A toy brand wants a flying butterfly for children of eight and up: a quadcopter that looks like a butterfly from every side, in the air and on a shelf. It is flown indoors by beginners, so it must take off, hover and land by itself and turn away from walls ahead and behind. It should glow in a dim room. The brand supplies the 2.4 GHz remote and the USB-C cable.

Flights are short, so the brand will sell spare batteries. A child must be able to change one by hand and must not be able to fit it the wrong way round. Children will grab the toy, fly it into furniture and drop it. No blade may be within reach from the side, and a propeller that is held must not go on pushing or overheat its motor.

This is a cheap product, and cost decides between designs that are otherwise equal. A contract maker of moulded toys will build it. Its moulds open in a straight line, without side slides, and its line assembles by hand with simple fixtures.

| Target | Value |
|---|---|
| Yearly volume | 100,000 |
| Size, ready to fly | at most 240 × 190 × 70 mm |
| Flying mass | 60 g |
| Supply | 3.7 V, 14 W in hover |
| Flight time | 6 min |
| Full charge over USB-C | at most 2.5 h |
| Battery change | by hand, no tool, one way round only |
| Blades | inside a guard, seen from the side |
| Held propeller | all drives off within 0.5 s |
| Fall onto a hard floor | 1 m, then flies again |
| Toy safety | EN 71-1, EN IEC 62115 |

# The design

## What each rotor has to lift

My mass budget comes to 63 g, not 60: pack 15.7 g, motors 14.8 g, foam wing with rims and lights 5.9 g, chassis with feet and covers 12.2 g, leads, glue and the boards' small parts about 3 g, the rest about 11 g. I size for 63 g, so each rotor carries 15.8 g (0.15 N) in hover.

The other load cases are full throttle, a held propeller, a landing on one foot, an edge-on knock and a hard push on the battery. The last two have yet to be worked out: how far the foam gives toward the blades, and what the socket's holder takes.

## A wing that is also the guard

| Choice | Taken | Turned down | Why it loses |
|---|---|---|---|
| Guard | four ducts in one flat wing | open arms with ring guards | four more guards, and a flat wing over them would block the air |
| Flat wing | bead foam | 0.8 mm PP skin | 145 cm² plus four duct walls is about 16 g, still without a bumper |
| Propeller | 50 mm | 40 mm | ideal hover power goes with 1/diameter: 25% more |
| Drive | direct | geared | four gear pairs and four more shafts to fit by hand |
| Raised wings | 0.15 mm film | 0.7 mm moulded PP | about 4 g the pair instead of 1.3 g |
| Battery | cased pack that slides in | bare cell under a hatch | a child would handle a soft pouch cell |

The wing's beads are expanded polypropylene of 45 g/l, so its 76 cm³ weigh 3.4 g. At 150 g/l they would weigh 11.5 g, and the craft would need about 15.5 W in hover.

The rotor axes stand at x = ±58 and y = ±31 mm. The ducts are 55 mm wide, narrowing to 54.4 mm, so 7 mm is left between front and rear ducts. The blades turn between z = 24.0 and 27.2 mm, inside ducts that run from 19 to 29.5 mm. Their tips clear the foam by 2.2 mm.

The raised wings are fixed. Making them flap would need another drive, and they lift nothing.

## Motor against propeller

I estimate that a propeller lifts 24.4 g at 30,000 rpm and takes 1.16 mN m. Hover then needs 30,000 × √(15.75/24.4) = 24,100 rpm and 0.75 mN m.

An 8 × 16 mm coreless motor runs at 52,000 rpm on 3.7 V, which gives 0.68 mN m per ampere.

| Each rotor | Needs | Motor gives |
|---|---|---|
| Hover | 0.75 mN m | the same at about 1.2 A and 2.3 V |
| Full throttle, half charge | 1.2 mN m at 31,000 rpm | 1.5 mN m at the 2.4 A limit |
| Held | no lasting push | would draw 3.7 V / 0.5 Ω, about 7 A |

The last row is why each motor stage has a shunt. The controller holds each motor to 2.4 A, and stops all four when one stays at that limit for 0.3 s on short pulses. A free rotor at full throttle needs long pulses, so it is limited but not cut off. By the cut-off a held motor has taken 2.4² × 0.5 × 0.3, under 1 J, which hardly warms it. Below 2.4 A × 0.5 Ω = 1.2 V, as at idle, it never reaches the limit and would push and heat on. The controller needs a second cut-off there, which isn't in the model yet.

The motor's own bushes carry the propeller. The can is pushed up into its cup against a lip, so thrust seats it. A soft TPE foot closes the cup from below.

## Arms that hide the leads

Each arm is a channel 4.8 mm wide and 4.7 mm high with 0.75 mm walls, open below so that the motor leads can be laid in. Full thrust of 0.30 N at 49 mm bends a front arm by 15 N mm at the hull. With I = 20 mm⁴ that is about 2 MPa.

Stiffness is the weak side. In moist PA6 (about 1,000 MPa), 1 N at a foot bends the arm 49³/(3 × 1,000 × 20) = 2 mm. With the hull's own twist I expect 3 to 4 mm. Four cross beams, tied by two coamings, carry the arms' moments from side to side.

## Boards, sensors and current

The flight board is 20 × 62 mm and lies level in a window of the foam, with seven of its eight plugs underneath. A bay roof shuts the leads in above the battery. The supply wires are AWG 22, the motor wires AWG 28.

At nose and tail, two infrared emitters look 35° to either side of a receiver. A flow sensor looks down through the belly. A barometer and an inertial sensor complete the hover control. Seventeen lights a side run along the rim, and one lights each eye.

All four motors at their limit, with the electronics, draw 9.8 A. The 450 mAh, 25 C cell can give 11.25 A. Six minutes at 3.6 A take 0.36 Ah, which is 85% of 0.42 Ah, so a 500 mAh cell would be 1 g more than the flight needs. The battery plug is rated at 9 A, with 15 A peaks.

## A battery that goes in one way

The pack slides 68 mm out to the rear. Two side latches catch the bay's walls by about 0.7 mm. Each arm is 1.7 mm thick and 12.8 mm long to its barb, so riding in takes 1.1% strain and about 2.7 N at the barb. The fingers press only 5 mm from the root, so a pinch takes about 13 N and 2% strain. The grip ribs are 27.4 mm across and the bay is under 24 mm wide, so a reversed pack stays out. Upside down, its plug sits almost 3 mm too low for the socket.

The USB-C port is in the pack's side and is covered while the pack is fitted. The pack must therefore come out to charge. That saves an opening in the belly, and the toy cannot fly on a cable.

## What straight-opening moulds ask for

| Piece | Material | Process | Demand on shape |
|---|---|---|---|
| Wing | expanded polypropylene, 45 g/l | steam-fused in a mould | parts on its widest line |
| Rims | EVA foam | press-moulded | flat base, round back |
| Raised wings | PET | die-cut, heat-set | one curl only |
| Chassis | PA6 | injection moulded | cups are slit, so their inner rings spring off the core |
| Shell, window, bay roof, belly, pack, propellers | PP | injection moulded | drafted walls, mostly 0.7 to 1 mm |
| Head, button | ABS | injection moulded | open below |
| Feet | TPE | injection moulded | soft enough to strip off their undercuts |
| Boards | FR4 | etched, reflowed | flat |
| Pads | open-cell foam | die-cut | flat |

Side openings sit on a parting line or run open to it. The pack's plug and USB port are centred on its split at z = 10.2 mm, and the emitter notches open toward the belly.

## Building and mending it

1. Screw the tested board to the chassis, then push in motors and feet.
2. Glue in the sensors and battery socket, and plug in the lower leads.
3. Glue rims, lights and head to the wing, then glue the wing onto the chassis.
4. Plug in the lights, and screw on the back with its window and button.
5. Screw on bay roof and belly, glue on the raised wings, press on the propellers.
6. Slide in the pack.

All eleven screws are of one size, 1.4 × 5 mm. A motor comes out downward once its propeller and foot are off and its plug is free.

## Check against the brief

| Target | Verdict |
|---|---|
| 100,000 a year | not shown: each piece is moulded, die-cut, etched or bought, but mould cycles and assembly time have to be worked out |
| 240 × 190 × 70 mm | met: 214 × 168 × 58 mm |
| 60 g | missed: 63 g |
| 3.7 V, 14 W in hover | to be measured: motors 4 × 1.2 A × 2.3 V = 11.0 W, the rest 2.3 W, in all 13.3 W or 3.6 A, only 5% under the limit with an estimated propeller |
| 6 min | to be tested: 85% of 0.45 Ah at 3.6 A gives 6.4 min |
| Charge in 2.5 h | to be tested: 0.45 Ah / 0.3 A is 1.5 h, plus the taper |
| Battery change | no tool, one way round: met; a child's pinch of about 13 N: to be tested |
| Blades guarded at the side | met: blades at z = 24.0 to 27.2 mm, duct walls from 19 to 29.5 mm |
| Held propeller, 0.5 s | missed below 1.2 V, until the second cut-off is added; above that set to 0.3 s, to be tested |
| Fall of 1 m | to be tested |
| Hover, landing, walls | to be tested |
| Butterfly look, glow in a dim room | to be judged on a sample, with 34 rim lights and two in the eyes |
| EN 71-1, EN IEC 62115 | to be tested |
| Low price | not costed: parts, moulds and hand work must be priced before release |

The mass is the main weakness: the craft is 3 g too heavy. A still smaller cell would save under 1 g before it falls short of 6 min, so the rest must come out of the chassis, the covers and the pack's case. Which walls can give it without more spring in the arms has yet to be worked out, and the model doesn't have it. Full thrust is about 1.7 times the weight at half charge and 1.55 times at 3.6 V, so it climbs gently near the end of a flight. The arms' spring is the second risk: the stress at their roots in a 1 m fall must be calculated, and the fall test must settle it.

Before release, the moulder must show that the light beads fill the 3.1 mm duct walls. The craft must be weighed, its hover timed and the power measured, and the fall test must show that glue holds on the polypropylene and that the soft ducts spring back clear of the blades.

design.py (build123d, millimetres) builds the pieces and their assembly, and ends with product, the parts list, where each made piece names the folder of its shop programs. Its other words: bodies: what moves as one, the first standing still; joins: how the copies of a body hold; joints: a tree, each at 0 in the pose drawn; after: joints that move first; flexible: thin and springy; followers: pushed along until they touch; cables: drawn only; order: each copy with the way it comes from, and how far; show: about six seconds of the product at work; set: formed after fitting; comes_out: pulls right out; limbs: a latch, tab or flap that bends as part of its piece; yearly: how many are made in a year; spec: the ratings, loads, sizes and flows of such a product; drives: what moves each axis; balances: it walks, flies, swims or balances. Part 1 of 2:

FILE: design.py
"""Butterfly toy quadcopter. x runs to the right wing, y to the head, z up from the feet."""

import functools
import math
from bisect import bisect
from itertools import accumulate

from build123d import *


# Levels over the floor
SEAM = 14.3  # belly cover meets chassis
DECK = 19  # top of the chassis, underside of the wing
SEAT = 27  # the wing's widest line; shell, head and rims stand on it
WING_TOP = 29.5
WALL = 0.95  # head
SHELL_WALL = 0.75  # back shell and its window
GAP = 0.2  # between mouldings that lie side by side
GLUE_LINE = 0.05
DRAFT = 1
SLOPE = math.tan(math.radians(DRAFT))

# Rotors
ROTOR_X = 58
ROTOR_Y = 31
ROTORS = {  # side, end, hand (1 turns anticlockwise from above), blade angle, sweep of the arm
    "front right": (1, 1, 1, 30, 22),
    "rear right": (1, -1, -1, -50, 10),
    "rear left": (-1, -1, 1, -40, 10),
    "front left": (-1, 1, -1, 130, 22),
}

# Wing: corners of the right half's edge, each with its radius
WING_EDGE = [
    (3, 14, 0), (36, 63.5, 75), (68, 79.5, 60), (78, 82, 16), (92, 90.5, 13), (108, 79, 12), (105, 62.5, 22),
    (98.5, 51, 28), (94.6, 35, 25), (96.2, 15.5, 17), (80.5, 1, 2.5), (97, -11, 17), (96, -39, 36), (84, -57, 25),
    (76.5, -68, 9), (68, -70.5, 8), (59, -81, 13), (42, -79.5, 22), (3, -45, 0),
]
WING_LOW = 23.8  # underside between the ducts' collars
WING_ROUND = 2.5  # under the edge
COLLAR_T = 3.1  # foam round a duct
KEEL = [(4.5, -55), (9, -48.5), (14.5, -44), (14.5, 17), (10, 22), (7.5, 27.5)]  # foam that lies on the deck
POCKETS = [  # under the fields, up to the collars and 3.5 or more inside the rim's seat: corners
    [(61, 55), (61, 65), (71, 70), (82, 73), (91, 78), (96, 75.5), (95, 65), (88.5, 53), (80, 45)],
    [(18, 19), (28, 33), (46, 25), (46, -25), (60, -55), (60, -64.5), (54.5, -70.5), (46, -69.5), (18, -45)],
]
POCKET_TOP = WING_TOP - 3.2
DUCT_D = 55
DUCT_THROAT = 54.4
WINDOW_X = 10.5  # room for the flight board
RAMP_Y = (-27, 6)  # a raised wing is glued to it
RAMP_H = 5
RAMP_TOP = 2.4
KEY = (6, 2)  # places the raised wing by a notch in its root: width, height

# Rim and its lights
RIM_W = 5.8
RIM_H = 4
STRING_GROOVE = (0.8, 0.5)  # along the rim's crown, filled with clear glue over the string: width, depth
BEAD_D = 3
BEAD_H = 1.9
BEAD_SEAT = (3.3, 0.9)  # a dimple in the crown takes each bead: across, deep
BEAD_Z = SEAT + RIM_H - BEAD_SEAT[1]
STRING_Z = SEAT + RIM_H - STRING_GROOVE[1] / 2
BEAD_COLOURS = ("white", "blue", "pink")  # in turn along a string
BEAD_COUNT = 17
BEAD_PITCH = 20
BEAD_START = 46.5  # along the rim's crown from the neck

# Body: rows of y, half width, depth under the seat, height over it
BODY = [
    (-67, 6.2, 5, 5.8), (-57, 8.3, 6.3, 7.9), (-47, 11.6, 7.4, 10.5), (-37, 12.7, 7.4, 11.6), (-27, 12.1, 7.4, 12),
    (-17, 11.7, 7.4, 12.3), (-7, 13.7, 7.4, 12.8), (5, 14.7, 7.4, 13), (15, 14, 7.4, 12.3), (21, 12.5, 7.4, 11), (26.5, 10.2, 7.2, 9.3),
]
TAIL_DOME = 7
FULLNESS = 2.3  # of the sections: 2 is an ellipse
HEAD = [(24.3, 8.9, 6.8, 8.1), (27, 8.9, 6.8, 8.1), (31, 7.6, 6.8, 8.1), (35, 6.2, 6.2, 7.6), (44, 5.2, 5.4, 6.6)]
NOSE_DOME = 5.5
EYE_R = 6.4
EYE_X = 6.8
EYE_Y = 36.5
EYE_SPLAY = 35  # of the lamp in each eye
EYE_LAMP_Z = SEAT + 1
STRIP = [(-21.5, 4.2), (-10, 4.1), (2, 4.2), (10, 5.2), (18, 4.7), (26, 3.8)]  # back window: y, half width
LIGHT_SLOT = (-15, 13, 5)  # under the window: from, to, width
STAKE_Y = (-18.5, 16.5)  # the window's two studs
STAKE_D = 1.6
STAKE_HOLE = 1.7
STAKE_HEAD = (3, 0.7)  # melted down inside the shell: across, high
STAKE_Z = 37.8  # pads that the heads bear on
BUTTON_Y = -26
BUTTON_W = 8
BUTTON_R = 2
BUTTON_FLANGE = 9.6
BUTTON_TOP = 40
BUTTON_WALL = 1
BUTTON_STROKE = 0.25
BUTTON_PLAY = 0.5  # under the collar, so that no tolerance holds the switch down
BUTTON_GAP = 0.15  # a side, in the collar
BUTTON_STEM = (3.4, 3.8, 1)  # a cross: width at tip and root, thickness
COLLAR_Z = 33  # the collar guides the button from here up, and its flange stops under it

# Raised wings
FILM = 0.15
ROOT_X = 16.5
ROOT_ANGLE = 58  # over the wing
ROOT_RUN = 10
CURL_R = 65
CURL_ANGLE = 27
LEAN = 47  # of the plane that the outline is drawn in
FORE_LOBE = [(0, 6), (5.5, 23), (11, 34.5), (20.5, 45), (30, 52), (35, 49.5), (35.5, 38), (34.5, 23), (34, 9), (30.5, -3)]  # out from the root, y
HIND_LOBE = [(35.5, -14), (37, -28), (34, -43), (28, -54), (23.5, -60), (21, -61.3), (18.5, -60.1), (13, -54), (6, -41), (0, -27)]
NOTCH = (6.2, 2.6)  # width, depth

# Chassis apart from arms and cups
FRAME_WALL = 0.75
UNDER_DECK = DECK - FRAME_WALL
HULL_X = 12.7
HULL_Y = (-55.5, 44)
SENSOR_SPLAY = 35  # the emitters sit in facets that look so far to the side of their receiver's axis
FACET_SLOPE = math.tan(math.radians(SENSOR_SPLAY))
TAIL_FACET = [(5.6, -47, 1.3), (HULL_X, -47 + (HULL_X - 5.6) * FACET_SLOPE, 3.5)]
NOSE_FACET = [(10.2, HULL_Y[1] - (10.2 - 4.6) * FACET_SLOPE, 3.5), (4.6, HULL_Y[1], 3.5)]
NOSE_EDGE = [(HULL_X, 30, 12), *NOSE_FACET]
CHASSIS_EDGE = [(4.8, HULL_Y[0], 1.3), *TAIL_FACET, *NOSE_EDGE]
ARM_W = 4.8
ARM_ROOT_R = 1.2
CUP_D = (10.2, 9.6)  # at the mouth and the top
CUP_SEAT = 0.8  # straight; below it the bore widens to its mouth
CUP_RINGS = (4.6, 7.6)  # z of two rings in the bore: one locks the foot, one grips the can's lower end
RING_LAND = 0.5
CUP_MOUTH = 8.3
CUP_LOW = 3.5
CUP_LIP = 6.6  # opening over the motor
SLIT_W = 1.8
LEAD_RIBS = [(17, 1), (22, -1), (27, 1)]  # the leads weave through them: along the arm, side
LEAD_WEAVE = 0.4
KNEE = (9.5, 5.6)  # gusset under the arm: reach from the rotor's axis at the seam and at the cup's mouth
BEAM_Y = (14.7, 10.4, -20.9, -27.6)  # cross beams carry the arms' walls from side to side
BEAM_T = 0.9
BEAM_X = 10.3  # their ribs on the deck end inside the foam's window
BEAM_TOP = 22.5
BEAM_GAP = 6.3  # under the deck they leave a way for the leads: half width
HATCH_X = 9.1
HATCHES = [(HATCH_X, -19.7, 9.3), (HATCH_X, -27, -22.1), (4.4, -40.5, -30), (3.4, 11, 14.1)]  # to the board's sockets and supply pads: half width, from, to
COAMING = (1.1, 2)  # beside the hatches: width, height
HOLDER = (1, 32.2, 37.2, 5.2)  # two ribs hang from the deck and take battery socket and flow sensor between them: thickness, from, to, lowest z
POST_X = 7
POST_Y = (12.5, -32)
POST_WEB = 2.6  # joins each front post to the beams and the coaming beside it
BOSS_D = 3.4
TOWER_Y = (21, -48.5)  # the shell's two screws
TOWER_D = 5.2
TOWER_TOP = 31
EAR_X = 15.2
EAR_Y = (20, -33.2)
EMITTER_Z = 16.3

# Bay roof: shuts the leads into the chassis and guides the pack
ROOF_T = 0.7
ROOF_TOP = SEAM + ROOF_T
ROOF_PLAY = 0.15  # inside the skirt
ROOF_SCREW_Y = -44.7
ROOF_WELL = (3, 1.3)  # sinks the screw's head: across, deep

# Lamps and emitters: 3 mm leaded LED
LAMP_D = 3
LAMP_L = 5.2
LAMP_FLANGE = (3.8, 1)
LAMP_LEGS = (2.5, 4)  # pitch, length
EMITTER_LEGS = 2.5  # cropped

# Infrared receivers, in the nose and the tail
RECEIVER = (6.8, 3, 2.2)  # width, height, depth
RECEIVER_LENS = (2, 1.1, 2.8)  # two lenses: across, high, pitch
RECEIVER_PADS = 1.3  # pitch of plus, ground and signal, in that order along the receiver's own x

# Screws: thread-forming 1.4
SCREW_D = 1.4
SCREW_L = 5
PILOT_D = (1.15, 1.05)  # at the mouth and the end
PILOT_L = 4.8
CLEAR_D = 1.8
SCREW_HEAD = (2.7, 1.16)

# Motor: coreless 8 x 16
MOTOR_D = 8
MOTOR_L = 16
MOTOR_Z = 22.4  # its front face
MOTOR_GRIP = 0.1  # seat and rings are so much under the can
SHAFT_D = 1
SHAFT_OUT = 5

# Propeller
HUB_Z = MOTOR_Z + 1
HUB_D = 4.4
HUB_H = 6.4
HUB_BORE = 1.04
HUB_GRIP = 0.08  # three flats in the bore are so much under the shaft
BLADE = [(1.2, 2.4, 38), (4, 4, 33), (8, 5.4, 27), (13, 6.4, 20), (18, 6.1, 15), (22.5, 4.6, 12), (25, 2.4, 11)]  # radius, width, pitch angle
BLADE_Z = 2.2  # mid chord over the hub's underside
BLADE_T = 0.9
BLADE_EDGE = 0.5

# Foot
FOOT_D = 11
FOOT_SOLE = 3.6  # its flat
FOOT_SPIGOT = 8.6  # soft in the cup's bore
FOOT_GROOVE = 8.2  # for the cup's ring
FOOT_ROOM = 6.4

# Flight board
BOARD_W = 20
BOARD_Y = (-45, 17)
BOARD_CORNER = 2.5
BOARD_T = 0.8
BOARD_Z = 24
BOARD_HOLE = 1.9
BOARD_PEG = 1.5
SWITCH = (4.2, 3.2, 1.9, 2.5)  # length, width, height of body and of plunger
BARO_AT = (6, -15.5)
PAD = (5, 5, 3)  # foam over the barometer
PAD_R = 0.8
BARO_H = 1
PITCH = 1.2  # of the lead plugs
SOCKET_L = 4.5
SOCKET_H = 1.5
SOCKET_X = 6.5
SOCKETS = {  # under the board: side (0 is in the middle), y, poles
    "front right": (1, 0, 2), "front left": (-1, 5.5, 2), "rear right": (1, -24.5, 2), "rear left": (-1, -17.2, 2),
    "flow": (-1, -9.5, 4), "nose": (1, -9, 5), "tail": (0, -32.5, 5),
}
LIGHT_SOCKET_Y = 6  # on top of the board
SUPPLY_PADS = (2.3, 12.5)  # x each side, y; plus is on the left
AERIAL_AT = (6.5, -42)

# Battery pack
PACK_W = 22.4
PACK_Y = (-27.7, 29.5)
PACK_LOW = 3.6
PACK_SPLIT = 10.2
PACK_TOP = 14
PACK_R = 1.6
PACK_PLAY = 0.2  # behind the barbs
PACK_WALL = 0.75
PACK_LIP = (0.33, 0.6)  # on the lid, locates it in the tray's rebate: width, height
PACK_LIP_PLAY = 0.05
PACK_SCREW_Y = (15.7, -29.6)
PACK_WELL = 2.9  # sinks the front screw's head
PACK_EAR_T = 0.9  # under the screws' heads
PARTITION_Y = 13.55  # the face that the cell bears on
CELL = (20, 40, 7.5)  # pouch cell 752035, with its protection board under the tape at the lead end
CELL_Y = -6.7
CELL_PAD = (12, 28, 1.5)  # soft, in the 1.4 that the cell has to swell
TAIL_END = -45.4  # the pack's tail stands out of the bay, and carries a latch on each side
TAIL_X = 8.3  # its frame, which stops the latches
TAIL_LOW = 5.2
TAIL_WINDOW = (-40, -31.8)
TAIL_BRACE = 2.6  # two cross the window in a V and take a push from the side: width along x
LATCH_X = 11.5  # outer face
LATCH_T = 1.7
LATCH_Y = (TAIL_END + LATCH_T, -28.7)  # root, tip
BARB = (1.05, -30.9, 0.4)  # height, y of its catching face, land
LATCH_SWING = 4.5  # degrees that free the pack
GRIP_RIBS = (2.2, 0.9, 2, -38.7)  # three on each latch; they also keep a reversed pack out: height, thickness, pitch, y
CHARGER = (20.4, 11)
CHARGER_CORNER = 0.6
CHARGER_Y = 22.9
CHARGER_Z = 7.8
LID_PINS = [(-8.6, 26.9), (-8.6, 18.9)]
CHARGE_LED_AT = (-6.1, 18.9)
LID_PIN_HOLE = 1.2
CELL_PADS = (2.3, 19.6)  # x each side, y
USB_X = 11  # mouth of the receptacle
USB_L = 6.8
USB_OPENING = (9.2, 3.5)  # USB-C receptacle, 8.94 x 3.26
POLE_PITCH = 2
POWER_PLUG = (6, 7.5, 3.2)  # on the pack: width, length, height
POWER_NOSE = 3.5  # stands out of the pack
POWER_SOCKET = (8, 6.5, 4.8)
POWER_LEAD_IN = 0.4

# Belly cover
BELLY_WALL = 0.75
EAR_T = 1
BELLY_LOW = 2.7
BELLY_R = 2.4
BELLY_END = -35.3
BELLY_VENTS = (5.4, 26, 7.2, (12, -17))  # cool the pack: width, length, pitch, y of each row
SKID = (21, 4.6, 0.45)  # stiffens the floor at the bay's mouth: width, length, height
CATCH_SLOT = (3.2, 4.8)  # for a barb, in each side wall: width, lowest z
BULKHEAD_Y = PACK_Y[1] + GAP
BULKHEAD_T = 1.2
FLOW_Y = 35.3
FLOW = (8, 8, 4)
FLOW_LENS = (4.4, 0.5)  # across, high; it ends 0.55 inside the belly
FLOW_HOLE = 5

# Wires, over their insulation
MOTOR_WIRE = 0.7  # AWG 28
SUPPLY_WIRE = 1.2  # AWG 22, thin wall
SIGNAL_WIRE = 0.55  # AWG 30, the thinnest that the plugs' crimps take
STRING_WIRE = 0.25  # enamelled in the rim's colour; it is soldered, and goes into no crimp
RIM_COLOUR = "#c01c72"
AERIAL_WIRE = 0.35

ON_FLOOR = (Align.CENTER, Align.CENTER, Align.MIN)
HANGING = (Align.CENTER, Align.CENTER, Align.MAX)


def level(z):
    return Plane.XY.offset(z)


def drafted_block(width, length, radius, low, high, y=0):
    """A block with round corners, of that size at `low`, that narrows by its draft toward `high` (above or below)."""
    less = SLOPE * abs(high - low)
    with BuildPart() as block:
        for z, inset in ((low, 0), (high, less)):
            with BuildSketch(level(z)):
                with Locations((0, y)):
                    RectangleRounded(width - 2 * inset, length - 2 * inset, radius - inset)
        loft(ruled=True)
    return block.part


def section(y, half, high, slope, sink):
    """Half a section of the body at y: an arch that is `high` over the seat (under it, if negative) and leans in by slope."""
    mid, rise = SEAT - sink, high + sink
    lean = min(slope * abs(rise), 0.6 * half)
    turns = [k * math.pi / 400 for k in range(401)]
    ups = [abs(math.sin(t)) ** (2 / FULLNESS) if 0 < k < 400 else 0 for k, t in enumerate(turns)]
    fine = [Vector((half - lean * u) * math.copysign(abs(math.cos(t)) ** (2 / FULLNESS), math.cos(t)), y, mid + rise * u) for t, u in zip(turns, ups)]
    run = [0, *accumulate((b - a).length for a, b in zip(fine, fine[1:]))]
    spots = [(bisect(run, s := run[-1] * k / 12) - 1, s) for k in range(1, 12)]
    points = [fine[0], *(fine[i] + (fine[i + 1] - fine[i]) * ((s - run[i]) / (run[i + 1] - run[i])) for i, s in spots), fine[-1]]
    ways = [Vector(-lean, 0, way * rise).normalized() * (run[-1] / 12) for way in (1, -1)]
    return Wire([Edge.make_spline(points, ways, parameters=list(range(13)), scale=False), Edge.make_line(fine[-1], fine[0])])


def evenly(rows, count):
    """Rows at even steps, on curves that pass through the given ones and never overshoot them."""
    steps = [math.hypot(b[0] - a[0], max(abs(v - u) for u, v in zip(a[1:], b[1:]))) for a, b in zip(rows, rows[1:])]
    rates = [[(v - u) / h for u, v in zip(a, b)] for a, b, h in zip(rows, rows[1:], steps)]
    slopes = [rates[0], *([2 * p * q / (p + q) if p * q > 0 else 0 for p, q in zip(a, b)] for a, b in zip(rates, rates[1:])), rates[-1]]
    out = []
    for i in range(count):
        s, k = i * sum(steps) / (count - 1), 0
        while k < len(steps) - 1 and s > steps[k]:
            s, k = s - steps[k], k + 1
        t, h = s / steps[k], steps[k]
        out.append([(1 + 2 * t) * (1 - t) ** 2 * a + t * (1 - t) ** 2 * h * p + t * t * (3 - 2 * t) * b + t * t * (t - 1) * h * q for a, b, p, q in zip(rows[k], rows[k + 1], slopes[k], slopes[k + 1])])
    return out


def stations(part, wall):
    """Rows of the "body" (domed at the tail) or the "head" (domed at the nose), `wall` inside the skin. A room runs 1 past the open end."""
    rows, dome, way, count = (BODY, TAIL_DOME, 1, 36) if part == "body" else (HEAD[::-1], NOSE_DOME, -1, 16)
    near = [(rows[max(k - 1, 0)], rows[min(k + 1, len(rows) - 1)]) for k in range(len(rows))]
    rows = [(r[0], *(r[i] - wall * math.hypot(1, (b[i] - a[i]) / (b[0] - a[0])) for i in (1, 2, 3))) for r, (a, b) in zip(rows, near)]
    tip, last = rows[0], rows[-1]
    rounded = [(tip[0] + way * (wall + (dome - wall) * (1 - math.sqrt(1 - f * f))), *(f * v for v in tip[1:])) for f in (0.12, 0.2, 0.3, 0.4, 0.5, 0.6, 0.7, 0.8, 0.87)]
    past = [(last[0] + way, *(v + (v - u) / abs(last[0] - rows[-2][0]) for u, v in zip(rows[-2][1:], last[1:])))] if wall else []
    return evenly((rounded + rows[1:] + past)[::way], count)


@functools.cache
def hull(part, wall=0.0, under=False):
    """The smooth solid of the body or head over the seat, or under it. With a wall it is the room inside, which reaches 1 under the seat."""
    rows = stations(part, wall)
    near = [(rows[max(k - 1, 0)], rows[min(k + 1, len(rows) - 1)]) for k in range(len(rows))]
    steep = [min(math.hypot(1, (b[1] - a[1]) / (b[0] - a[0])), 4) for a, b in near]
    return Solid.make_loft([section(r[0], r[1], -r[2] if under else r[3], 2 * SLOPE * s, bool(wall)) for r, s in zip(rows, steep)])


@functools.cache
def shell_bed():
    """The upright room that the shell stands in."""
    rows = stations("body", -GAP)
    with BuildPart() as bed:
        with BuildSketch(level(SEAT)):
            with BuildLine():
                side = Spline([(r[1], r[0]) for r in rows])
                other = mirror(side, Plane.YZ)
                Line(side @ 0, (-rows[0][1], rows[0][0]))
                Line(side @ 1, (-rows[-1][1], rows[-1][0]))
            make_face()
        extrude(amount=2 * RIM_H, dir=(0, 0, 1))
    return bed.part


def inset_corners(corners, inset, closed=False):
    """Corners (x, y, radius) of an outline that runs clockwise, moved inward."""
    out = []
    for k, (x, y, r) in enumerate(corners):
        here = Vector(x, y)
        before = (here - Vector(*corners[k - 1][:2])).normalized() if k or closed else None
        after = (Vector(*corners[(k + 1) % len(corners)][:2]) - here).normalized() if k + 1 < len(corners) or closed else None
        a, b = (Vector(v.Y, -v.X) for v in (before or after, after or before))
        moved = here + (a + b) * (inset / (1 + a.dot(b)))
        out.append((moved.X, moved.Y, r + math.copysign(1, a.cross(b).Z) * inset))
    return out


@functools.cache
def wing_edge(inset=0.0):
    """The right half's edge from the neck round to the tail, in lines and arcs."""
    corners = inset_corners(WING_EDGE, inset)
    with BuildLine() as edge:
        FilletPolyline([c[:2] for c in corners], radius=[c[2] for c in corners[1:-1]])
    return edge.wire()


def wing_plan(inset=0.0):
    edge = wing_edge(inset)
    with BuildSketch() as plan:
        with BuildLine():
            add(edge)
            mirror(about=Plane.YZ)
            for end in (edge @ 0, edge @ 1):
                Line(end, (-end.X, end.Y))
        make_face()
    return plan.sketch


@functools.cache
def on_rim(x, y):
    """How far along the rim's crown, from 0 to 1, the place nearest to x, y lies."""
    crown = wing_edge(RIM_W / 2)
    return crown.param_at_point(crown.closest_points((x, y, 0))[0])


def bead_stops():
    """The same for each light of a string."""
    return [(BEAD_START + k * BEAD_PITCH) / wing_edge(RIM_W / 2).length for k in range(BEAD_COUNT)]


def bead_places(side=1, colour=None):
    """Each light, or each of one colour, in its dimple with its x along the rim."""
    crown = wing_edge(RIM_W / 2)
    stops = bead_stops()[BEAD_COLOURS.index(colour)::len(BEAD_COLOURS)] if colour else bead_stops()
    return [Location((side * p.X, p.Y, BEAD_Z), (0, 0, math.degrees(math.atan2(t.Y, side * t.X)))) for p, t in ((crown @ s, crown % s) for s in stops)]


def eye_lamp_place(side):
    """Origin on the lamp's flange, z along its beam."""
    beam = Vector(side * math.sin(math.radians(EYE_SPLAY)), math.cos(math.radians(EYE_SPLAY)), 0)
    return Location(Plane(Vector(side * EYE_X, EYE_Y, EYE_LAMP_Z) - beam * 2, x_dir=(beam.Y, -beam.X, 0), z_dir=beam))


def rotor_place(name, z=0):
    """On the rotor's axis, with x along the arm toward the body."""
    side, end, _, _, sweep_angle = ROTORS[name]
    a = math.radians(sweep_angle)
    return Location((side * ROTOR_X, end * ROTOR_Y, z), (0, 0, math.degrees(math.atan2(-end * math.sin(a), -side * math.cos(a)))))


def arm_reach(name, x):
    """Along the arm from the rotor to that distance from the middle."""
    return (ROTOR_X - x) / math.cos(math.radians(ROTORS[name][4]))


def chassis_plan(inset=0.0, edge=CHASSIS_EDGE):
    corners = inset_corners(edge[::-1] + [(-x, y, r) for x, y, r in edge], inset, closed=True)
    with BuildSketch() as plan:
        with BuildLine():
            FilletPolyline([c[:2] for c in corners[::-1]], radius=[c[2] for c in corners[::-1]], close=True)
        make_face()
    return plan.sketch


def chassis_block(inset, z, edge=CHASSIS_EDGE):
    """The outline of chassis or belly, drafted from the seam up or down to z."""
    with BuildPart() as block:
        loft([level(SEAM) * chassis_plan(inset, edge), level(z) * chassis_plan(inset + SLOPE * abs(z - SEAM), edge)], ruled=True)
    return block.part


def skirt_spot(end, side):
    """On the skirt's inner face at floor level, with y outward: the middle of the nose (end 1) or tail (end -1), or the facet on that side of it."""
    a, b = NOSE_FACET if end > 0 else TAIL_FACET
    at = (side * (a[0] + b[0]) / 2, (a[1] + b[1]) / 2) if side else (0, HULL_Y[end > 0])
    return Location((*at, 0), (0, 0, 90 - 90 * end - side * end * SENSOR_SPLAY)) * Pos(0, -FRAME_WALL - 2 * GLUE_LINE)


def emitter_place(end, side):
    """Origin on the emitter's flange, which lies between the skirt and a stop; z along its beam."""
    return skirt_spot(end, side) * Location((0, -LAMP_FLANGE[1], EMITTER_Z), (-90, 0, 0))


def receiver_place(end):
    """Origin on the receiver's back; z along its lenses."""
    return skirt_spot(end, 0) * Location((0, -RECEIVER[2], RECEIVER_Z), (-90, 0, 0))


def socket_place(name):
    """On the board, with z away from it, x from pin 1 to the last, and -y the way that the leads leave."""
    if name == "lights":
        return Location((0, LIGHT_SOCKET_Y, BOARD_Z + BOARD_T), (0, 0, 180))
    side, y, _ = SOCKETS[name]
    return Location(Plane((side * SOCKET_X, y, BOARD_Z), x_dir=(0, side, 0) if side else (-1, 0, 0), z_dir=(0, 0, -1)))


BOARD_SCREWS = [(POST_X, POST_Y[0]), (-POST_X, POST_Y[1])]
BOARD_PEGS = [(-x, y) for x, y in BOARD_SCREWS]
EARS = [(side * EAR_X, y) for y in EAR_Y for side in (1, -1)]
TOWERS = [(0, y) for y in TOWER_Y]
ENDS = {"nose": 1, "tail": -1}
EMITTERS = [(end, side) for end in ENDS.values() for side in (1, -1)]
RECEIVER_Z = UNDER_DECK - GLUE_LINE - RECEIVER[1] / 2
POWER_Z = CHARGER_Z + BOARD_T + POWER_PLUG[2] / 2  # axis of the battery plug
FLOW_Z = POWER_Z - POWER_SOCKET[2] / 2 - GLUE_LINE - FLOW[2]  # the flow sensor hangs under the battery socket
ROOF_BOSS_Z = SEAM + ROOF_WELL[1] + ROOF_T
BELLY_EDGE = [(HULL_X, BELLY_END - 5, 3.5), *NOSE_EDGE]


def board_window():
    """Opening in the foam for the flight board and the two screw towers."""
    with BuildSketch() as window:
        with Locations((0, sum(BOARD_Y) / 2)):
            Rectangle(2 * WINDOW_X, BOARD_Y[1] - BOARD_Y[0] + 1)
        chamfer(window.vertices(), BOARD_CORNER)
        with Locations((0, sum(TOWER_Y) / 2)):
            SlotCenterToCenter(TOWER_Y[0] - TOWER_Y[1], TOWER_D + GAP, rotation=90)
    return window.sketch


def ramp():
    """The seat of the right raised wing, with its key."""
    foot = root_plane().origin.X - (root_plane().origin.Z - WING_TOP) / math.tan(math.radians(ROOT_ANGLE))
    crest, draft = foot + RAMP_H / math.tan(math.radians(ROOT_ANGLE)), 0.5
    with BuildPart() as seat:
        for z, inner, outer, less in ((WING_TOP, foot, crest + RAMP_TOP + draft, 0), (WING_TOP + RAMP_H, crest, crest + RAMP_TOP, draft)):
            with BuildSketch(level(z)):
                with Locations((inner, sum(RAMP_Y) / 2)):
                    Rectangle(outer - inner, RAMP_Y[1] - RAMP_Y[0] - 2 * less, align=(Align.MIN, Align.CENTER))
        loft(ruled=True)
        with Locations((foot + 1.5, sum(RAMP_Y) / 2, WING_TOP)):
            Box(4, *KEY, align=ON_FLOOR)
    return seat.part


def make_wing():
    with BuildPart() as wing:
        extrude(level(WING_LOW) * wing_plan(), SEAT - WING_LOW, dir=(0, 0, 1))
        under = wing.faces().sort_by(Axis.Z)[0]
        fillet([e for e in under.edges() if abs(e.center().X) > 1], WING_ROUND)
        with Locations(*[rotor_place(name, DECK) for name in ROTORS]):  # collars
            Cone(DUCT_D / 2 + COLLAR_T, DUCT_D / 2 + COLLAR_T + 0.15, WING_LOW - DECK, align=ON_FLOOR)
        for side in (1, -1):  # webs where the collars meet
            add(Pos(side * ROTOR_X, 0) * drafted_block(16, 5, 0.5, WING_LOW, DECK))
        with BuildSketch(level(WING_LOW)):
            Polygon(*KEEL, *[(-x, y) for x, y in KEEL[::-1]], align=None)
        extrude(amount=DECK - WING_LOW, taper=DRAFT)
        add(hull("body", under=True))  # tail
        add(hull("head", under=True))  # chin
        with Locations(*[(side * EYE_X, EYE_Y, SEAT) for side in (1, -1)]):
            Sphere(EYE_R, arc_size2=0, align=HANGING, rotation=(0, 0, 270))
        with BuildPart():  # the fields between rim and shell
            extrude(level(SEAT) * wing_plan(RIM_W + GAP), WING_TOP - SEAT, dir=(0, 0, 1))
            add(shell_bed(), mode=Mode.SUBTRACT)
        with BuildSketch(level(WING_LOW)):
            for corners in POCKETS:
                Polygon(*corners[::-1], align=None)
            with Locations((ROTOR_X, ROTOR_Y), (ROTOR_X, -ROTOR_Y)):
                Circle(DUCT_D / 2 + COLLAR_T + GAP, mode=Mode.SUBTRACT)
            fillet(vertices(), 1)
            mirror(about=Plane.YZ)
        extrude(amount=POCKET_TOP - WING_LOW, dir=(0, 0, 1), mode=Mode.SUBTRACT)
        add([ramp(), ramp().mirror(Plane.YZ)])
        with Locations(*[rotor_place(name, SEAT) for name in ROTORS]):
            Cone(DUCT_THROAT / 2, DUCT_D / 2, WING_TOP - SEAT, align=ON_FLOOR, mode=Mode.SUBTRACT)
            Cone(DUCT_D / 2, DUCT_THROAT / 2, SEAT - DECK, align=HANGING, mode=Mode.SUBTRACT)
        extrude(level(SEAT) * board_window(), SEAT - DECK, dir=(0, 0, -1), taper=-DRAFT, mode=Mode.SUBTRACT)
        with Locations(*[eye_lamp_place(side) for side in (1, -1)]):  # cradles
            Cylinder(LAMP_FLANGE[0] / 2, LAMP_FLANGE[1], align=ON_FLOOR, mode=Mode.SUBTRACT)
            Cylinder(LAMP_D / 2, LAMP_L, align=ON_FLOOR, mode=Mode.SUBTRACT)
    return wing.part


@functools.cache
def make_right_rim():
    """A round-backed bumper that carries a string of lights, and lies against the step of the wing's field."""
    crown, flank = level(SEAT) * wing_edge(RIM_W / 2), RIM_H - 0.45 * RIM_W
    back = RIM_W / 2 - 2 * SLOPE * flank
    with BuildPart() as rim:
        with BuildSketch(Plane(crown @ 0, x_dir=(0, 0, 1), z_dir=crown % 0)):
            with BuildLine():
                Polyline((flank, -back), (0, -RIM_W / 2), (0, RIM_W / 2), (flank, back))
                ThreePointArc((flank, back), (RIM_H, 0), (flank, -back))
            make_face()
            with Locations((RIM_H, 0)):
                Ellipse(STRING_GROOVE[1], STRING_GROOVE[0] / 2, mode=Mode.SUBTRACT)
        sweep(path=crown)
        add(shell_bed(), mode=Mode.SUBTRACT)
        with Locations(*bead_places()):
            Cone(BEAD_SEAT[0] / 2, BEAD_SEAT[0] / 2 + 0.2, BEAD_H, align=ON_FLOOR, mode=Mode.SUBTRACT)
    return rim.part


def make_left_rim():
    with BuildPart() as rim:
        add(make_right_rim())
        mirror(about=Plane.YZ, mode=Mode.REPLACE)
    return rim.part


def string_notches():
    """Where the light strings pass through the shell's wall, behind the rims' ends."""
    crown = wing_edge(RIM_W / 2)
    at, way = crown @ on_rim(BODY[-2][1], BODY[-2][0]), crown % 0
    with BuildPart() as notches:
        with Locations(*[Location((side * at.X, at.Y, SEAT), (0, 0, math.degrees(math.atan2(way.Y, side * way.X)))) for side in (1, -1)]):
            add(drafted_block(7, 1.8, 0.3, 0, RIM_H + GAP))
    return notches.part


def make_back_shell():
    bore = BUTTON_W + 2 * BUTTON_GAP
    collar = bore + 2 * SHELL_WALL
    with BuildPart() as shell:
        add(hull("body"))
        add(hull("body", SHELL_WALL), mode=Mode.SUBTRACT)
        with BuildPart():  # screw bosses, the button's collar and the pads for the window's studs
            with Locations(*[(x, y, TOWER_TOP) for x, y in TOWERS]):
                Cone(BOSS_D / 2 - 0.2, BOSS_D / 2, 10, align=ON_FLOOR)
            add(drafted_block(collar + GAP, collar + GAP, BUTTON_R + SHELL_WALL + GAP, BUTTON_TOP, COLLAR_Z, BUTTON_Y))
            with Locations(*[(0, y, STAKE_Z) for y in STAKE_Y]):
                Cylinder(STAKE_HEAD[0] / 2 + GAP, 2, align=ON_FLOOR)
            add(hull("body", SHELL_WALL / 2), mode=Mode.INTERSECT)
        with Locations(*[(x, y, TOWER_TOP) for x, y in TOWERS]):
            Cone(PILOT_D[0] / 2, PILOT_D[1] / 2, PILOT_L, align=ON_FLOOR, mode=Mode.SUBTRACT)
        add(drafted_block(bore, bore, BUTTON_R + BUTTON_GAP, COLLAR_Z, BUTTON_TOP, BUTTON_Y), mode=Mode.SUBTRACT)
        with BuildSketch(level(COLLAR_Z)):
            with Locations((0, (LIGHT_SLOT[0] + LIGHT_SLOT[1]) / 2)):
                SlotOverall(LIGHT_SLOT[1] - LIGHT_SLOT[0], LIGHT_SLOT[2], rotation=90)
            with Locations(*[(0, y) for y in STAKE_Y]):
                Circle(STAKE_HOLE / 2)
        extrude(amount=9, mode=Mode.SUBTRACT)
        add(string_notches(), mode=Mode.SUBTRACT)
    return shell.part


def make_back_window(staked=True):
    """Its two studs pass through the shell and are melted into heads there; as moulded they are longer by the heads' volume."""
    head_d, head_h = STAKE_HEAD
    with BuildPart() as window:
        add(hull("body", -SHELL_WALL - GLUE_LINE))
        add(hull("body", -GLUE_LINE), mode=Mode.SUBTRACT)
        with BuildSketch(level(SEAT + 5)):
            with BuildLine():
                side = Spline([(half, y) for y, half in STRIP])
                mirror(side, Plane.YZ)
                for y, half in (STRIP[0], STRIP[-1]):
                    Line((-half, y), (half, y))
            make_face()
        extrude(amount=12, dir=(0, 0, 1), mode=Mode.INTERSECT)
        with BuildPart():  # studs
            with Locations(*[(0, y, STAKE_Z) for y in STAKE_Y]):
                Cylinder(STAKE_D / 2, 4, align=ON_FLOOR)
                if staked:
                    Cylinder(head_d / 2, head_h, align=HANGING)
                else:
                    Cone(STAKE_D / 2 - 0.04, STAKE_D / 2, head_h * (head_d / (STAKE_D - 0.04)) ** 2, align=HANGING)
            add(hull("body", -SHELL_WALL / 2), mode=Mode.INTERSECT)
    return window.part


def eyes(wall=0.0):
    """Both eyes as balls, their centres a little under the seat for draft."""
    with BuildPart() as balls:
        with Locations(*[(side * EYE_X, EYE_Y, SEAT - GAP) for side in (1, -1)]):
            Sphere(EYE_R - wall, rotation=(0, 0, 270))
    return balls.part


def make_head():
    with BuildPart() as head:
        add(eyes())
        split(bisect_by=level(SEAT))
        add(hull("head"))
        add(hull("head", WALL), mode=Mode.SUBTRACT)
        add(eyes(WALL), mode=Mode.SUBTRACT)
    return head.part


def make_button():
    """Origin on the button's axis, at floor level."""
    switch_top, flange_top = BOARD_Z + BOARD_T + SWITCH[3], COLLAR_Z - BUTTON_PLAY
    tip, root, thick = BUTTON_STEM
    with BuildPart() as button:
        add(drafted_block(BUTTON_W, BUTTON_W, BUTTON_R, flange_top, BUTTON_TOP))
        fillet(button.edges().group_by(Axis.Z)[-1], 0.8)
        with BuildSketch(level(flange_top)):  # flange
            RectangleRounded(BUTTON_FLANGE, BUTTON_FLANGE, BUTTON_R + 1)
        extrude(amount=-BUTTON_WALL)
        room = BUTTON_W - 2 * BUTTON_WALL
        add(drafted_block(room, room, BUTTON_R - BUTTON_WALL, flange_top - BUTTON_WALL, BUTTON_TOP - BUTTON_WALL), mode=Mode.SUBTRACT)
        for turn in (0, 90):  # stem
            for z, width, more in ((switch_top, tip, 0), (BUTTON_TOP - BUTTON_WALL, root, 0.25)):
                with BuildSketch(level(z)):
                    Rectangle(width, thick + more, rotation=turn)
            loft(ruled=True)
        with Locations((0, 0, BUTTON_TOP + 0.6)):  # dimple
            Sphere(1, mode=Mode.SUBTRACT)
    return button.part


def leaning(origin, angle):
    """A plane whose x rises to the right by that angle, with y to the head."""
    a = math.radians(angle)
    return Plane(origin, x_dir=(math.cos(a), 0, math.sin(a)), z_dir=(-math.sin(a), 0, math.cos(a)))


def root_plane():
    """The underside of the raised wing's root, from its lower edge."""
    return leaning((ROOT_X, 0, WING_TOP + FILM), ROOT_ANGLE).offset(-FILM / 2)


def film_lobes():
    """The free edge: the fore lobe from the root, and the hind lobe back to it."""
    with BuildLine():
        return Spline(*FORE_LOBE), Spline(FORE_LOBE[-1], *HIND_LOBE)


@functools.cache
def make_right_raised_wing():
    lobes = film_lobes()
    with BuildPart() as wing:
        with BuildSketch(Plane.XZ):
            with BuildLine():
                root = PolarLine((ROOT_X, WING_TOP + FILM), ROOT_RUN, ROOT_ANGLE)
                JernArc(root @ 1, root % 1, CURL_R, -CURL_ANGLE)
            trace(line_width=FILM)
        extrude(amount=70, both=True)
        with BuildSketch(leaning((ROOT_X, 0, WING_TOP + FILM), LEAN)):
            with BuildLine():
                add(lobes)
                Polyline(HIND_LOBE[-1], (-1, HIND_LOBE[-1][1]), (-1, FORE_LOBE[0][1]), FORE_LOBE[0])
            make_face()
        extrude(amount=10, both=True, mode=Mode.INTERSECT)
        with BuildSketch(root_plane()):
            with Locations((0, sum(RAMP_Y) / 2)):
                Rectangle(2 * NOTCH[1], NOTCH[0])
        extrude(amount=1, both=True, mode=Mode.SUBTRACT)
    return wing.part


def make_left_raised_wing():
    with BuildPart() as wing:
        add(make_right_raised_wing())
        mirror(about=Plane.YZ, mode=Mode.REPLACE)
    return wing.part


def arm(name, width, top, inner, start=0):
    """A drafted bar on the seam, from `start` off a rotor's axis to `inner` from the middle."""
    with BuildPart() as bar:
        with BuildSketch(Plane(rotor_place(name, SEAM) * Plane.YZ.offset(start).location)):
            Trapezoid(width, top - SEAM, 90 - DRAFT, align=(Align.CENTER, Align.MIN))
        extrude(amount=arm_reach(name, inner) - start)
    return bar.part


def knee():
    """The gusset between a cup and its arm, about the rotor's axis. Like the cup it widens downward."""
    with BuildPart() as gusset:
        for z, reach in zip((SEAM, CUP_LOW), KNEE):
            with BuildSketch(level(z)):
                Rectangle(reach, ARM_W + 2 * SLOPE * (SEAM - z), align=(Align.MIN, Align.CENTER))
        loft(ruled=True)
    return gusset.part


def cup_bore():
    """Drafted from its mouth up to the seat, with a lead-in, the lip's opening, and two rings that strip off the core pin once the cavity has freed the slit cup."""
    grip, seat = (MOTOR_D - MOTOR_GRIP) / 2, MOTOR_Z - CUP_SEAT

    def wall(z):
        return CUP_MOUTH / 2 + (grip - CUP_MOUTH / 2) * (z - CUP_LOW) / (seat - CUP_LOW), z

    rings = [point for z in CUP_RINGS for point in (wall(z - RING_LAND), (grip + 0.02, z - RING_LAND / 2), (grip, z + RING_LAND / 2), wall(z + RING_LAND))]
    with BuildPart() as bore:
        with BuildSketch(Plane.XZ):
            Polygon((0, CUP_LOW), (CUP_MOUTH / 2 + 0.3, CUP_LOW), wall(CUP_LOW + 0.3), *rings, (grip, seat), (grip, MOTOR_Z), (CUP_LIP / 2, MOTOR_Z),
                    (CUP_LIP / 2 + 0.1, MOTOR_Z + FRAME_WALL), (0, MOTOR_Z + FRAME_WALL), align=None)
        revolve(axis=Axis.Z)
    return bore.part


def lead_slit():
    """The slit that lets a cup spring, and the hollow of the gusset, which takes the motor's leads up into the arm."""
    high = UNDER_DECK - CUP_LOW
    with BuildPart() as slit:
        with BuildSketch(Plane.YZ):
            with Locations((0, CUP_LOW)):
                Trapezoid(SLIT_W + SLOPE * 2 * high, high, 90 - DRAFT, align=(Align.CENTER, Align.MIN))
        extrude(amount=CUP_D[0] / 2)
        for z in (CUP_LOW, UNDER_DECK):
            more = SLOPE * (SEAM - z)
            with BuildSketch(level(z)):
                with Locations((CUP_D[1] / 2 - 0.1 - more, 0)):
                    Rectangle(KNEE[0], ARM_W - 2 * FRAME_WALL + 2 * more, align=(Align.MIN, Align.CENTER))
        loft(ruled=True)
    return slit.part


def sensor_notches():
    """A U in the skirt for each emitter and for each receiver's lenses, open toward the belly."""
    lens_d, _, lens_pitch = RECEIVER_LENS
    with BuildPart() as notches:
        for end, side in EMITTERS:
            with BuildSketch(Plane(emitter_place(end, side)).offset(LAMP_FLANGE[1])):
                Circle(LAMP_D / 2)
                Rectangle(LAMP_D, EMITTER_Z - SEAM, align=(Align.CENTER, Align.MIN))
            extrude(amount=1.5)
        for end in ENDS.values():
            with BuildSketch(Plane(receiver_place(end)).offset(RECEIVER[2])):
                SlotCenterToCenter(lens_pitch, lens_d + GAP)
                Rectangle(lens_pitch + lens_d + GAP, RECEIVER_Z - SEAM, align=(Align.CENTER, Align.MIN))
            extrude(amount=1.5)
    return notches.part


def chassis_frame():
    """Hull, arms and cups, hollow from below, with the bosses for the belly's screws."""
    with BuildPart() as frame:
        add(chassis_block(0, DECK))
        for name in ROTORS:
            add(arm(name, ARM_W, DECK, HULL_X - 2))
        roots = [rotor_place(name, (SEAM + DECK) / 2) * Pos(arm_reach(name, HULL_X), side * ARM_W / 2) for name in ROTORS for side in (1, -1)]
        fillet([frame.edges().sort_by_distance(root.position)[0] for root in roots], ARM_ROOT_R)
        with Locations(*[rotor_place(name) for name in ROTORS]):
            with Locations((0, 0, CUP_LOW)):
                Cone(CUP_D[0] / 2, CUP_D[1] / 2, MOTOR_Z + FRAME_WALL - CUP_LOW, align=ON_FLOOR)
            add(knee())
        with Locations(*[(x, y, SEAM) for x, y in EARS]):
            Cone(BOSS_D / 2, BOSS_D / 2 - 0.07, DECK - SEAM, align=ON_FLOOR)
        add([Pos(math.copysign(HULL_X + 0.5, x), y) * drafted_block(2.4, 1.2, 0.2, SEAM, DECK) for x, y in EARS])
        add(chassis_block(FRAME_WALL, UNDER_DECK), mode=Mode.SUBTRACT)
        add([arm(name, ARM_W - 2 * FRAME_WALL, UNDER_DECK, HULL_X - 3, KNEE[0]) for name in ROTORS], mode=Mode.SUBTRACT)
        with Locations(*[rotor_place(name) for name in ROTORS]):
            add(cup_bore(), mode=Mode.SUBTRACT)
            add(lead_slit(), mode=Mode.SUBTRACT)
            add([Pos(along, side * 1.15) * drafted_block(0.9, 1.6, 0.2, UNDER_DECK, SEAM + 0.4) for along, side in LEAD_RIBS])
    return frame.part


def cross_beams():
    """Each is a rib on the deck and, under it, a web from each skirt, which the bay roof bears on. Coamings tie them and lead the melt aft."""
    web = HULL_X - FRAME_WALL / 2 - BEAM_GAP
    with BuildPart() as beams:
        for y in BEAM_Y:
            add(drafted_block(2 * BEAM_X, BEAM_T, 0.2, DECK, BEAM_TOP, y))
            add([Pos(side * (BEAM_GAP + web / 2), y) * drafted_block(web, BEAM_T, 0.2, UNDER_DECK, ROOF_TOP) for side in (1, -1)])
        for side in (1, -1):
            add(Pos(side * (BEAM_X - COAMING[0] / 2 - 0.1), (BEAM_Y[0] + BEAM_Y[-1]) / 2) * drafted_block(COAMING[0], BEAM_Y[0] - BEAM_Y[-1], 0.2, DECK, DECK + COAMING[1]))
            for x, top in ((POST_X, BEAM_TOP), (POST_X + POST_WEB / 2, DECK + COAMING[1])):
                add(Pos(side * x, sum(BEAM_Y[:2]) / 2) * drafted_block(POST_WEB, BEAM_Y[0] - BEAM_Y[1], 0.2, DECK, top))
        add(drafted_block(3, BEAM_T - 0.15, 0.2, BEAM_TOP, BOARD_Z, BEAM_Y[-1]))  # takes the push on the button
    return beams.part


def holder():
    """The right rib for battery socket and flow sensor, with a lug that stops the socket above and one that stops it in front."""
    thick, start, end, low = HOLDER
    inner, front = POWER_SOCKET[0] / 2, BULKHEAD_Y + POWER_SOCKET[1] + GLUE_LINE
    with BuildPart() as rib:
        add(Pos(inner + thick / 2, (start + end) / 2) * drafted_block(thick + GAP, end - start, 0.3, UNDER_DECK, low))
        add(Pos(inner, (start + front) / 2) * drafted_block(1.4, 1, 0.2, UNDER_DECK, POWER_Z + POWER_SOCKET[2] / 2))
        add(Pos(inner - 0.3, (front + end) / 2 - 0.1) * drafted_block(2, end - front + 0.1, 0.25, UNDER_DECK, POWER_Z - 1))
    return rib.part


def make_chassis():
    with BuildPart() as chassis:
        add(chassis_frame())
        add(cross_beams())
        add([holder(), holder().mirror(Plane.YZ)])
        with Locations(*[skirt_spot(*spot) for spot in EMITTERS]):  # stops behind the emitters' flanges
            add(drafted_block(1.6, 1, 0.2, UNDER_DECK, EMITTER_Z - 0.6, -LAMP_FLANGE[1] - GLUE_LINE - 0.5))
        with Locations(*[skirt_spot(end, 0) for end in ENDS.values()]):  # and behind the receivers
            add([Pos(side * (RECEIVER[0] / 2 - 0.5), 0) * drafted_block(0.9, 0.9, 0.2, UNDER_DECK, RECEIVER_Z - 0.6, -RECEIVER[2] - GLUE_LINE - 0.45) for side in (1, -1)])
        with Locations(*[(x, y, DECK) for x, y in BOARD_SCREWS + BOARD_PEGS]):
            Cone(BOSS_D / 2 - 0.1, BOSS_D / 2 - 0.2, BOARD_Z - DECK, align=ON_FLOOR)
        with Locations(*[(x, y, BOARD_Z) for x, y in BOARD_PEGS]):
            Cone(BOARD_PEG / 2, BOARD_PEG / 2 - 0.15, 1.6, align=ON_FLOOR)
        with Locations(*[(x, y, DECK) for x, y in TOWERS]):
            Cone(TOWER_D / 2, TOWER_D / 2 - 0.15, TOWER_TOP - DECK, align=ON_FLOOR)
        with Locations((0, ROOF_SCREW_Y, DECK)):
            Cone(BOSS_D / 2 - 0.1, BOSS_D / 2 - 0.15, ROOF_BOSS_Z + PILOT_L + FRAME_WALL - DECK, align=ON_FLOOR)
            Cone(BOSS_D / 2 - 0.15, BOSS_D / 2 - 0.1, DECK - ROOF_BOSS_Z, align=HANGING)
        with Locations(*[(x, y, UNDER_DECK) for x, y in BOARD_PEGS]):  # cored from below
            Cone(0.8, 0.7, BOARD_Z - DECK, align=ON_FLOOR, mode=Mode.SUBTRACT)
        with Locations(*[(x, y, BOARD_Z) for x, y in BOARD_SCREWS]):
            Cone(PILOT_D[1] / 2, PILOT_D[0] / 2, PILOT_L, align=HANGING, mode=Mode.SUBTRACT)
        with Locations(*[(x, y, SEAM) for x, y in EARS], (0, ROOF_SCREW_Y, ROOF_BOSS_Z)):
            Cone(PILOT_D[0] / 2, PILOT_D[1] / 2, PILOT_L, align=ON_FLOOR, mode=Mode.SUBTRACT)
        with Locations(*[(x, y, UNDER_DECK) for x, y in TOWERS]):
            Cone(TOWER_D / 2 - FRAME_WALL, TOWER_D / 2 - FRAME_WALL - 0.15, TOWER_TOP - DECK, align=ON_FLOOR, mode=Mode.SUBTRACT)
        with Locations(*[(x, y, TOWER_TOP) for x, y in TOWERS]):
            Cylinder(CLEAR_D / 2, FRAME_WALL, align=HANGING, mode=Mode.SUBTRACT)
        with BuildSketch(level(DECK)):
            for half, start, end in HATCHES:
                with Locations((0, (start + end) / 2)):
                    RectangleRounded(2 * half, end - start, 1.2)
        extrude(amount=-FRAME_WALL, mode=Mode.SUBTRACT)
        add(sensor_notches(), mode=Mode.SUBTRACT)
    return chassis.part


def make_bay_roof():
    """Flush in the chassis' skirt. Its four tabs lie in the arms' mouths, on the belly's walls; a sunk screw holds its tail."""
    well_d, well_deep = ROOF_WELL
    with BuildPart() as roof:
        with BuildSketch(level(SEAM)):
            add(chassis_plan(FRAME_WALL + ROOF_PLAY))
            with Locations((0, PACK_Y[1])):
                Rectangle(2 * HULL_X, HULL_Y[1], align=(Align.CENTER, Align.MIN), mode=Mode.SUBTRACT)
            with Locations(*[rotor_place(name) * Pos(arm_reach(name, HULL_X - 0.5), 0) for name in ROTORS]):
                RectangleRounded(3, ARM_W - 2 * FRAME_WALL - 2 * ROOF_PLAY, 0.5)
            with Locations(*[skirt_spot(-1, side) for side in (1, -1)]):  # room for the emitters' flanges
                RectangleRounded(LAMP_FLANGE[0], 2 * (LAMP_FLANGE[1] + GAP), 0.3, mode=Mode.SUBTRACT)
        extrude(amount=ROOF_T)
        with Locations((0, ROOF_SCREW_Y, SEAM)):
            Cone(well_d / 2 + ROOF_T + 0.1, well_d / 2 + ROOF_T, ROOF_BOSS_Z - SEAM, align=ON_FLOOR)
            Cone(well_d / 2 + 0.05, well_d / 2, well_deep, align=ON_FLOOR, mode=Mode.SUBTRACT)
            Cylinder(CLEAR_D / 2, ROOF_BOSS_Z - SEAM, align=ON_FLOOR, mode=Mode.SUBTRACT)
    return roof.part


@functools.cache
def belly_block(wall=0.0):
    """The belly's outside, or the room `wall` inside it."""
    with BuildPart() as block:
        add(chassis_block(wall, BELLY_LOW + wall, BELLY_EDGE))
        fillet(block.faces().sort_by(Axis.Z)[0].edges(), BELLY_R - wall)
    return block.part


def bay_openings():
    """The mouth of the bay, and the slots in its side walls that the pack's barbs catch in."""
    width, low = CATCH_SLOT
    catch, lean = BARB[1] - PACK_PLAY, SLOPE * (SEAM - low) / 2
    with BuildPart() as openings:
        with BuildSketch(Plane.YZ):
            Polygon((BELLY_END - lean, BELLY_LOW), (BELLY_END + lean, SEAM), (HULL_Y[0], SEAM), (HULL_Y[0], BELLY_LOW), align=None)
        extrude(amount=HULL_X + 1, both=True)
        for side in (1, -1):
            with BuildSketch(Plane.YZ.offset(side * HULL_X)):
                Polygon((catch, low), (catch + width, low), (catch + width + lean, SEAM), (catch - lean, SEAM), align=None)
            extrude(amount=1.5, both=True)
    return openings.part

def make_belly_cover():
    socket_low = POWER_Z - POWER_SOCKET[2] / 2
    vent_w, vent_l, vent_pitch, vent_rows = BELLY_VENTS
    with BuildPart() as belly:
        add(belly_block())
        with BuildSketch(level(SEAM)):  # ears
            for x, y in EARS:
                with Locations((math.copysign(EAR_X - 1, x), y)):
                    SlotCenterToCenter(2, BOSS_D + 0.4)
        extrude(amount=-EAR_T)
        add(belly_block(BELLY_WALL), mode=Mode.SUBTRACT)
        add(drafted_block(*SKID[:2], 1, BELLY_LOW + BELLY_WALL / 2, BELLY_LOW - SKID[2], BELLY_END + SKID[1] / 2 + 0.1))
        add(bay_openings(), mode=Mode.SUBTRACT)
        with BuildPart():  # the bulkhead stops the pack, takes the pull on the socket's flange, and locates the cover by two horns in the skirt
            add(belly_block(BELLY_WALL / 2))
            add(chassis_block(FRAME_WALL + 0.1, DECK, BELLY_EDGE))
            add(drafted_block(2 * HULL_X + 2, BULKHEAD_T, 0.3, BELLY_LOW, SEAM + 1.2, BULKHEAD_Y + BULKHEAD_T / 2), mode=Mode.INTERSECT)
            with BuildSketch(Plane.XZ.offset(-BULKHEAD_Y)):
                notch, shoulder = POWER_SOCKET[0] / 2 + 0.1, socket_low + POWER_SOCKET[2] - 1
                half = [(notch, socket_low), (notch + 0.05, shoulder - 1), (notch + 0.7, shoulder), (HULL_X - 5, shoulder), (HULL_X - 2.5, DECK)]
                Polygon(*half, *[(-x, z) for x, z in half[::-1]], align=None)
            extrude(amount=2, both=True, mode=Mode.SUBTRACT)
        with BuildPart():  # two ribs from the nose back the socket's holder against the pack's push
            for side in (1, -1):
                add(Pos(side * (POWER_SOCKET[0] / 2 + 0.7), (HOLDER[2] + HULL_Y[1]) / 2) * drafted_block(0.95, HULL_Y[1] - HOLDER[2], 0.2, BELLY_LOW, POWER_Z - 1))
            add(belly_block(BELLY_WALL / 2), mode=Mode.INTERSECT)
        with BuildSketch(level(BELLY_LOW)):
            with Locations(*[(0, y) for y in vent_rows]):
                with GridLocations(vent_pitch, 1, 3, 1):
                    SlotOverall(vent_l, vent_w, rotation=90)
            with Locations((0, FLOW_Y)):
                Circle(FLOW_HOLE / 2)
        extrude(amount=BELLY_WALL, mode=Mode.SUBTRACT)
        with Locations(*[(x, y, SEAM) for x, y in EARS]):
            Cylinder(CLEAR_D / 2, EAR_T, align=HANGING, mode=Mode.SUBTRACT)
    return belly.part


def make_foot():
    """Origin on the floor; the notch for the leads points to +x."""
    spigot_top = MOTOR_Z - MOTOR_L
    with BuildPart() as foot:
        with BuildSketch(Plane.XZ):
            with BuildLine():
                sole = Line((0, 0), (FOOT_SOLE / 2, 0))
                side = TangentArc(sole @ 1, (FOOT_D / 2, CUP_LOW), tangent=(1, 0))
                groove = [(d / 2, CUP_RINGS[0] + up * RING_LAND) for d, up in ((FOOT_SPIGOT, -1), (FOOT_GROOVE, -0.5), (FOOT_GROOVE, 0.5), (FOOT_SPIGOT, 1))]
                Polyline(side @ 1, (FOOT_SPIGOT / 2, CUP_LOW), *groove, (FOOT_SPIGOT / 2 - 0.4, spigot_top),
                         (FOOT_ROOM / 2, spigot_top), (FOOT_ROOM / 2 - 0.1, 2), (FOOT_ROOM / 2 - 0.9, 1.2), (0, 1.2), (0, 0))
            make_face()
        revolve(axis=Axis.Z)
        with Locations((0, 0, CUP_LOW)):
            Box(FOOT_D, SLIT_W + 0.4, 3, align=(Align.MIN, Align.CENTER, Align.MIN), mode=Mode.SUBTRACT)
    return foot.part


def blade_section(radius, width, angle):
    """A cambered section; the leading edge is the upper one, at +y."""
    rise = width / 2 * math.tan(math.radians(angle))
    with BuildSketch(Plane.YZ.offset(radius)) as cut:
        with BuildLine():
            camber = 0.035 * width
            back = ThreePointArc((-width / 2, BLADE_Z - rise + BLADE_EDGE / 2), (0, BLADE_Z + camber + BLADE_T / 2), (width / 2, BLADE_Z + rise + BLADE_EDGE / 2))
            face = Spline((-width / 2, BLADE_Z - rise - BLADE_EDGE / 2), (0, BLADE_Z + camber - BLADE_T / 2), (width / 2, BLADE_Z + rise - BLADE_EDGE / 2))
            Line(back @ 0, face @ 0)
            Line(back @ 1, face @ 1)
        make_face()
    return cut.sketch


@functools.cache
def make_anticlockwise_propeller():
    """Origin in the middle of the hub's underside."""
    with BuildPart() as propeller:
        blade = loft([blade_section(*row) for row in BLADE])
        add(blade.rotate(Axis.Z, 180))
        with BuildSketch(Plane.XZ):
            with BuildLine():
                side = Polyline((0, 0), (HUB_D / 2 - 0.2, 0), (HUB_D / 2, 0.6), (HUB_D / 2, 3.5), (HUB_D / 2 - 0.1, HUB_H - 2))
                nose = RadiusArc(side @ 1, (0.7, HUB_H), -HUB_D / 2)
                Polyline(nose @ 1, (0, HUB_H), (0, 0))
            make_face()
        revolve(axis=Axis.Z)
        with BuildSketch():
            Circle(HUB_BORE / 2)
            RegularPolygon((SHAFT_D - HUB_GRIP) / 2, 3, major_radius=False, mode=Mode.INTERSECT)
        extrude(amount=MOTOR_Z + SHAFT_OUT - HUB_Z, mode=Mode.SUBTRACT)
        Cone(HUB_BORE / 2 + 0.3, HUB_BORE / 2 - 0.1, 0.4, align=ON_FLOOR, mode=Mode.SUBTRACT)  # lead-in
    return propeller.part


def make_clockwise_propeller():
    with BuildPart() as propeller:
        add(make_anticlockwise_propeller())
        mirror(about=Plane.XZ, mode=Mode.REPLACE)
    return propeller.part


PACK_L = PACK_Y[1] - PACK_Y[0]
PACK_MID = sum(PACK_Y) / 2


def pack_block(z, wall=0.0):
    """Half of the pack from its split to z, or the room `wall` inside it."""
    end = z + math.copysign(wall, PACK_SPLIT - z)
    with BuildPart() as block:
        add(drafted_block(PACK_W - 2 * wall, PACK_L - 2 * wall, PACK_R + 0.4 - wall, PACK_SPLIT, end, PACK_MID))
        fillet(block.faces().sort_by_distance((0, PACK_MID, end))[0].edges(), PACK_R - wall)
    return block.part


def pack_lip(play=0.0):
    """The step joint of lid and tray, on the inner half of the wall: the lid's lip or, with play, the tray's rebate."""
    with BuildPart() as lip:
        with BuildSketch(level(PACK_SPLIT)):
            for inset, mode in ((PACK_WALL - PACK_LIP[0] - play, Mode.ADD), (PACK_WALL + play, Mode.SUBTRACT)):
                with Locations((0, PACK_MID)):
                    RectangleRounded(PACK_W - 2 * inset, PACK_L - 2 * inset, PACK_R + 0.4 - inset, mode=mode)
        extrude(amount=-PACK_LIP[1] - play)
    return lip.part


def pack_openings():
    """For the power plug in front and the USB-C receptacle at the right."""
    with BuildPart() as openings:
        with Locations((0, PACK_Y[1], POWER_Z)):
            Box(POWER_PLUG[0] + GAP, 2 * PACK_WALL + 0.6, POWER_PLUG[2] + GAP)
        with BuildSketch(Plane.YZ.offset(PACK_W / 2 - PACK_WALL - 0.3)):
            with Locations((CHARGER_Y, POWER_Z)):
                RectangleRounded(*USB_OPENING, 1.2)
        extrude(amount=2)
    return openings.part
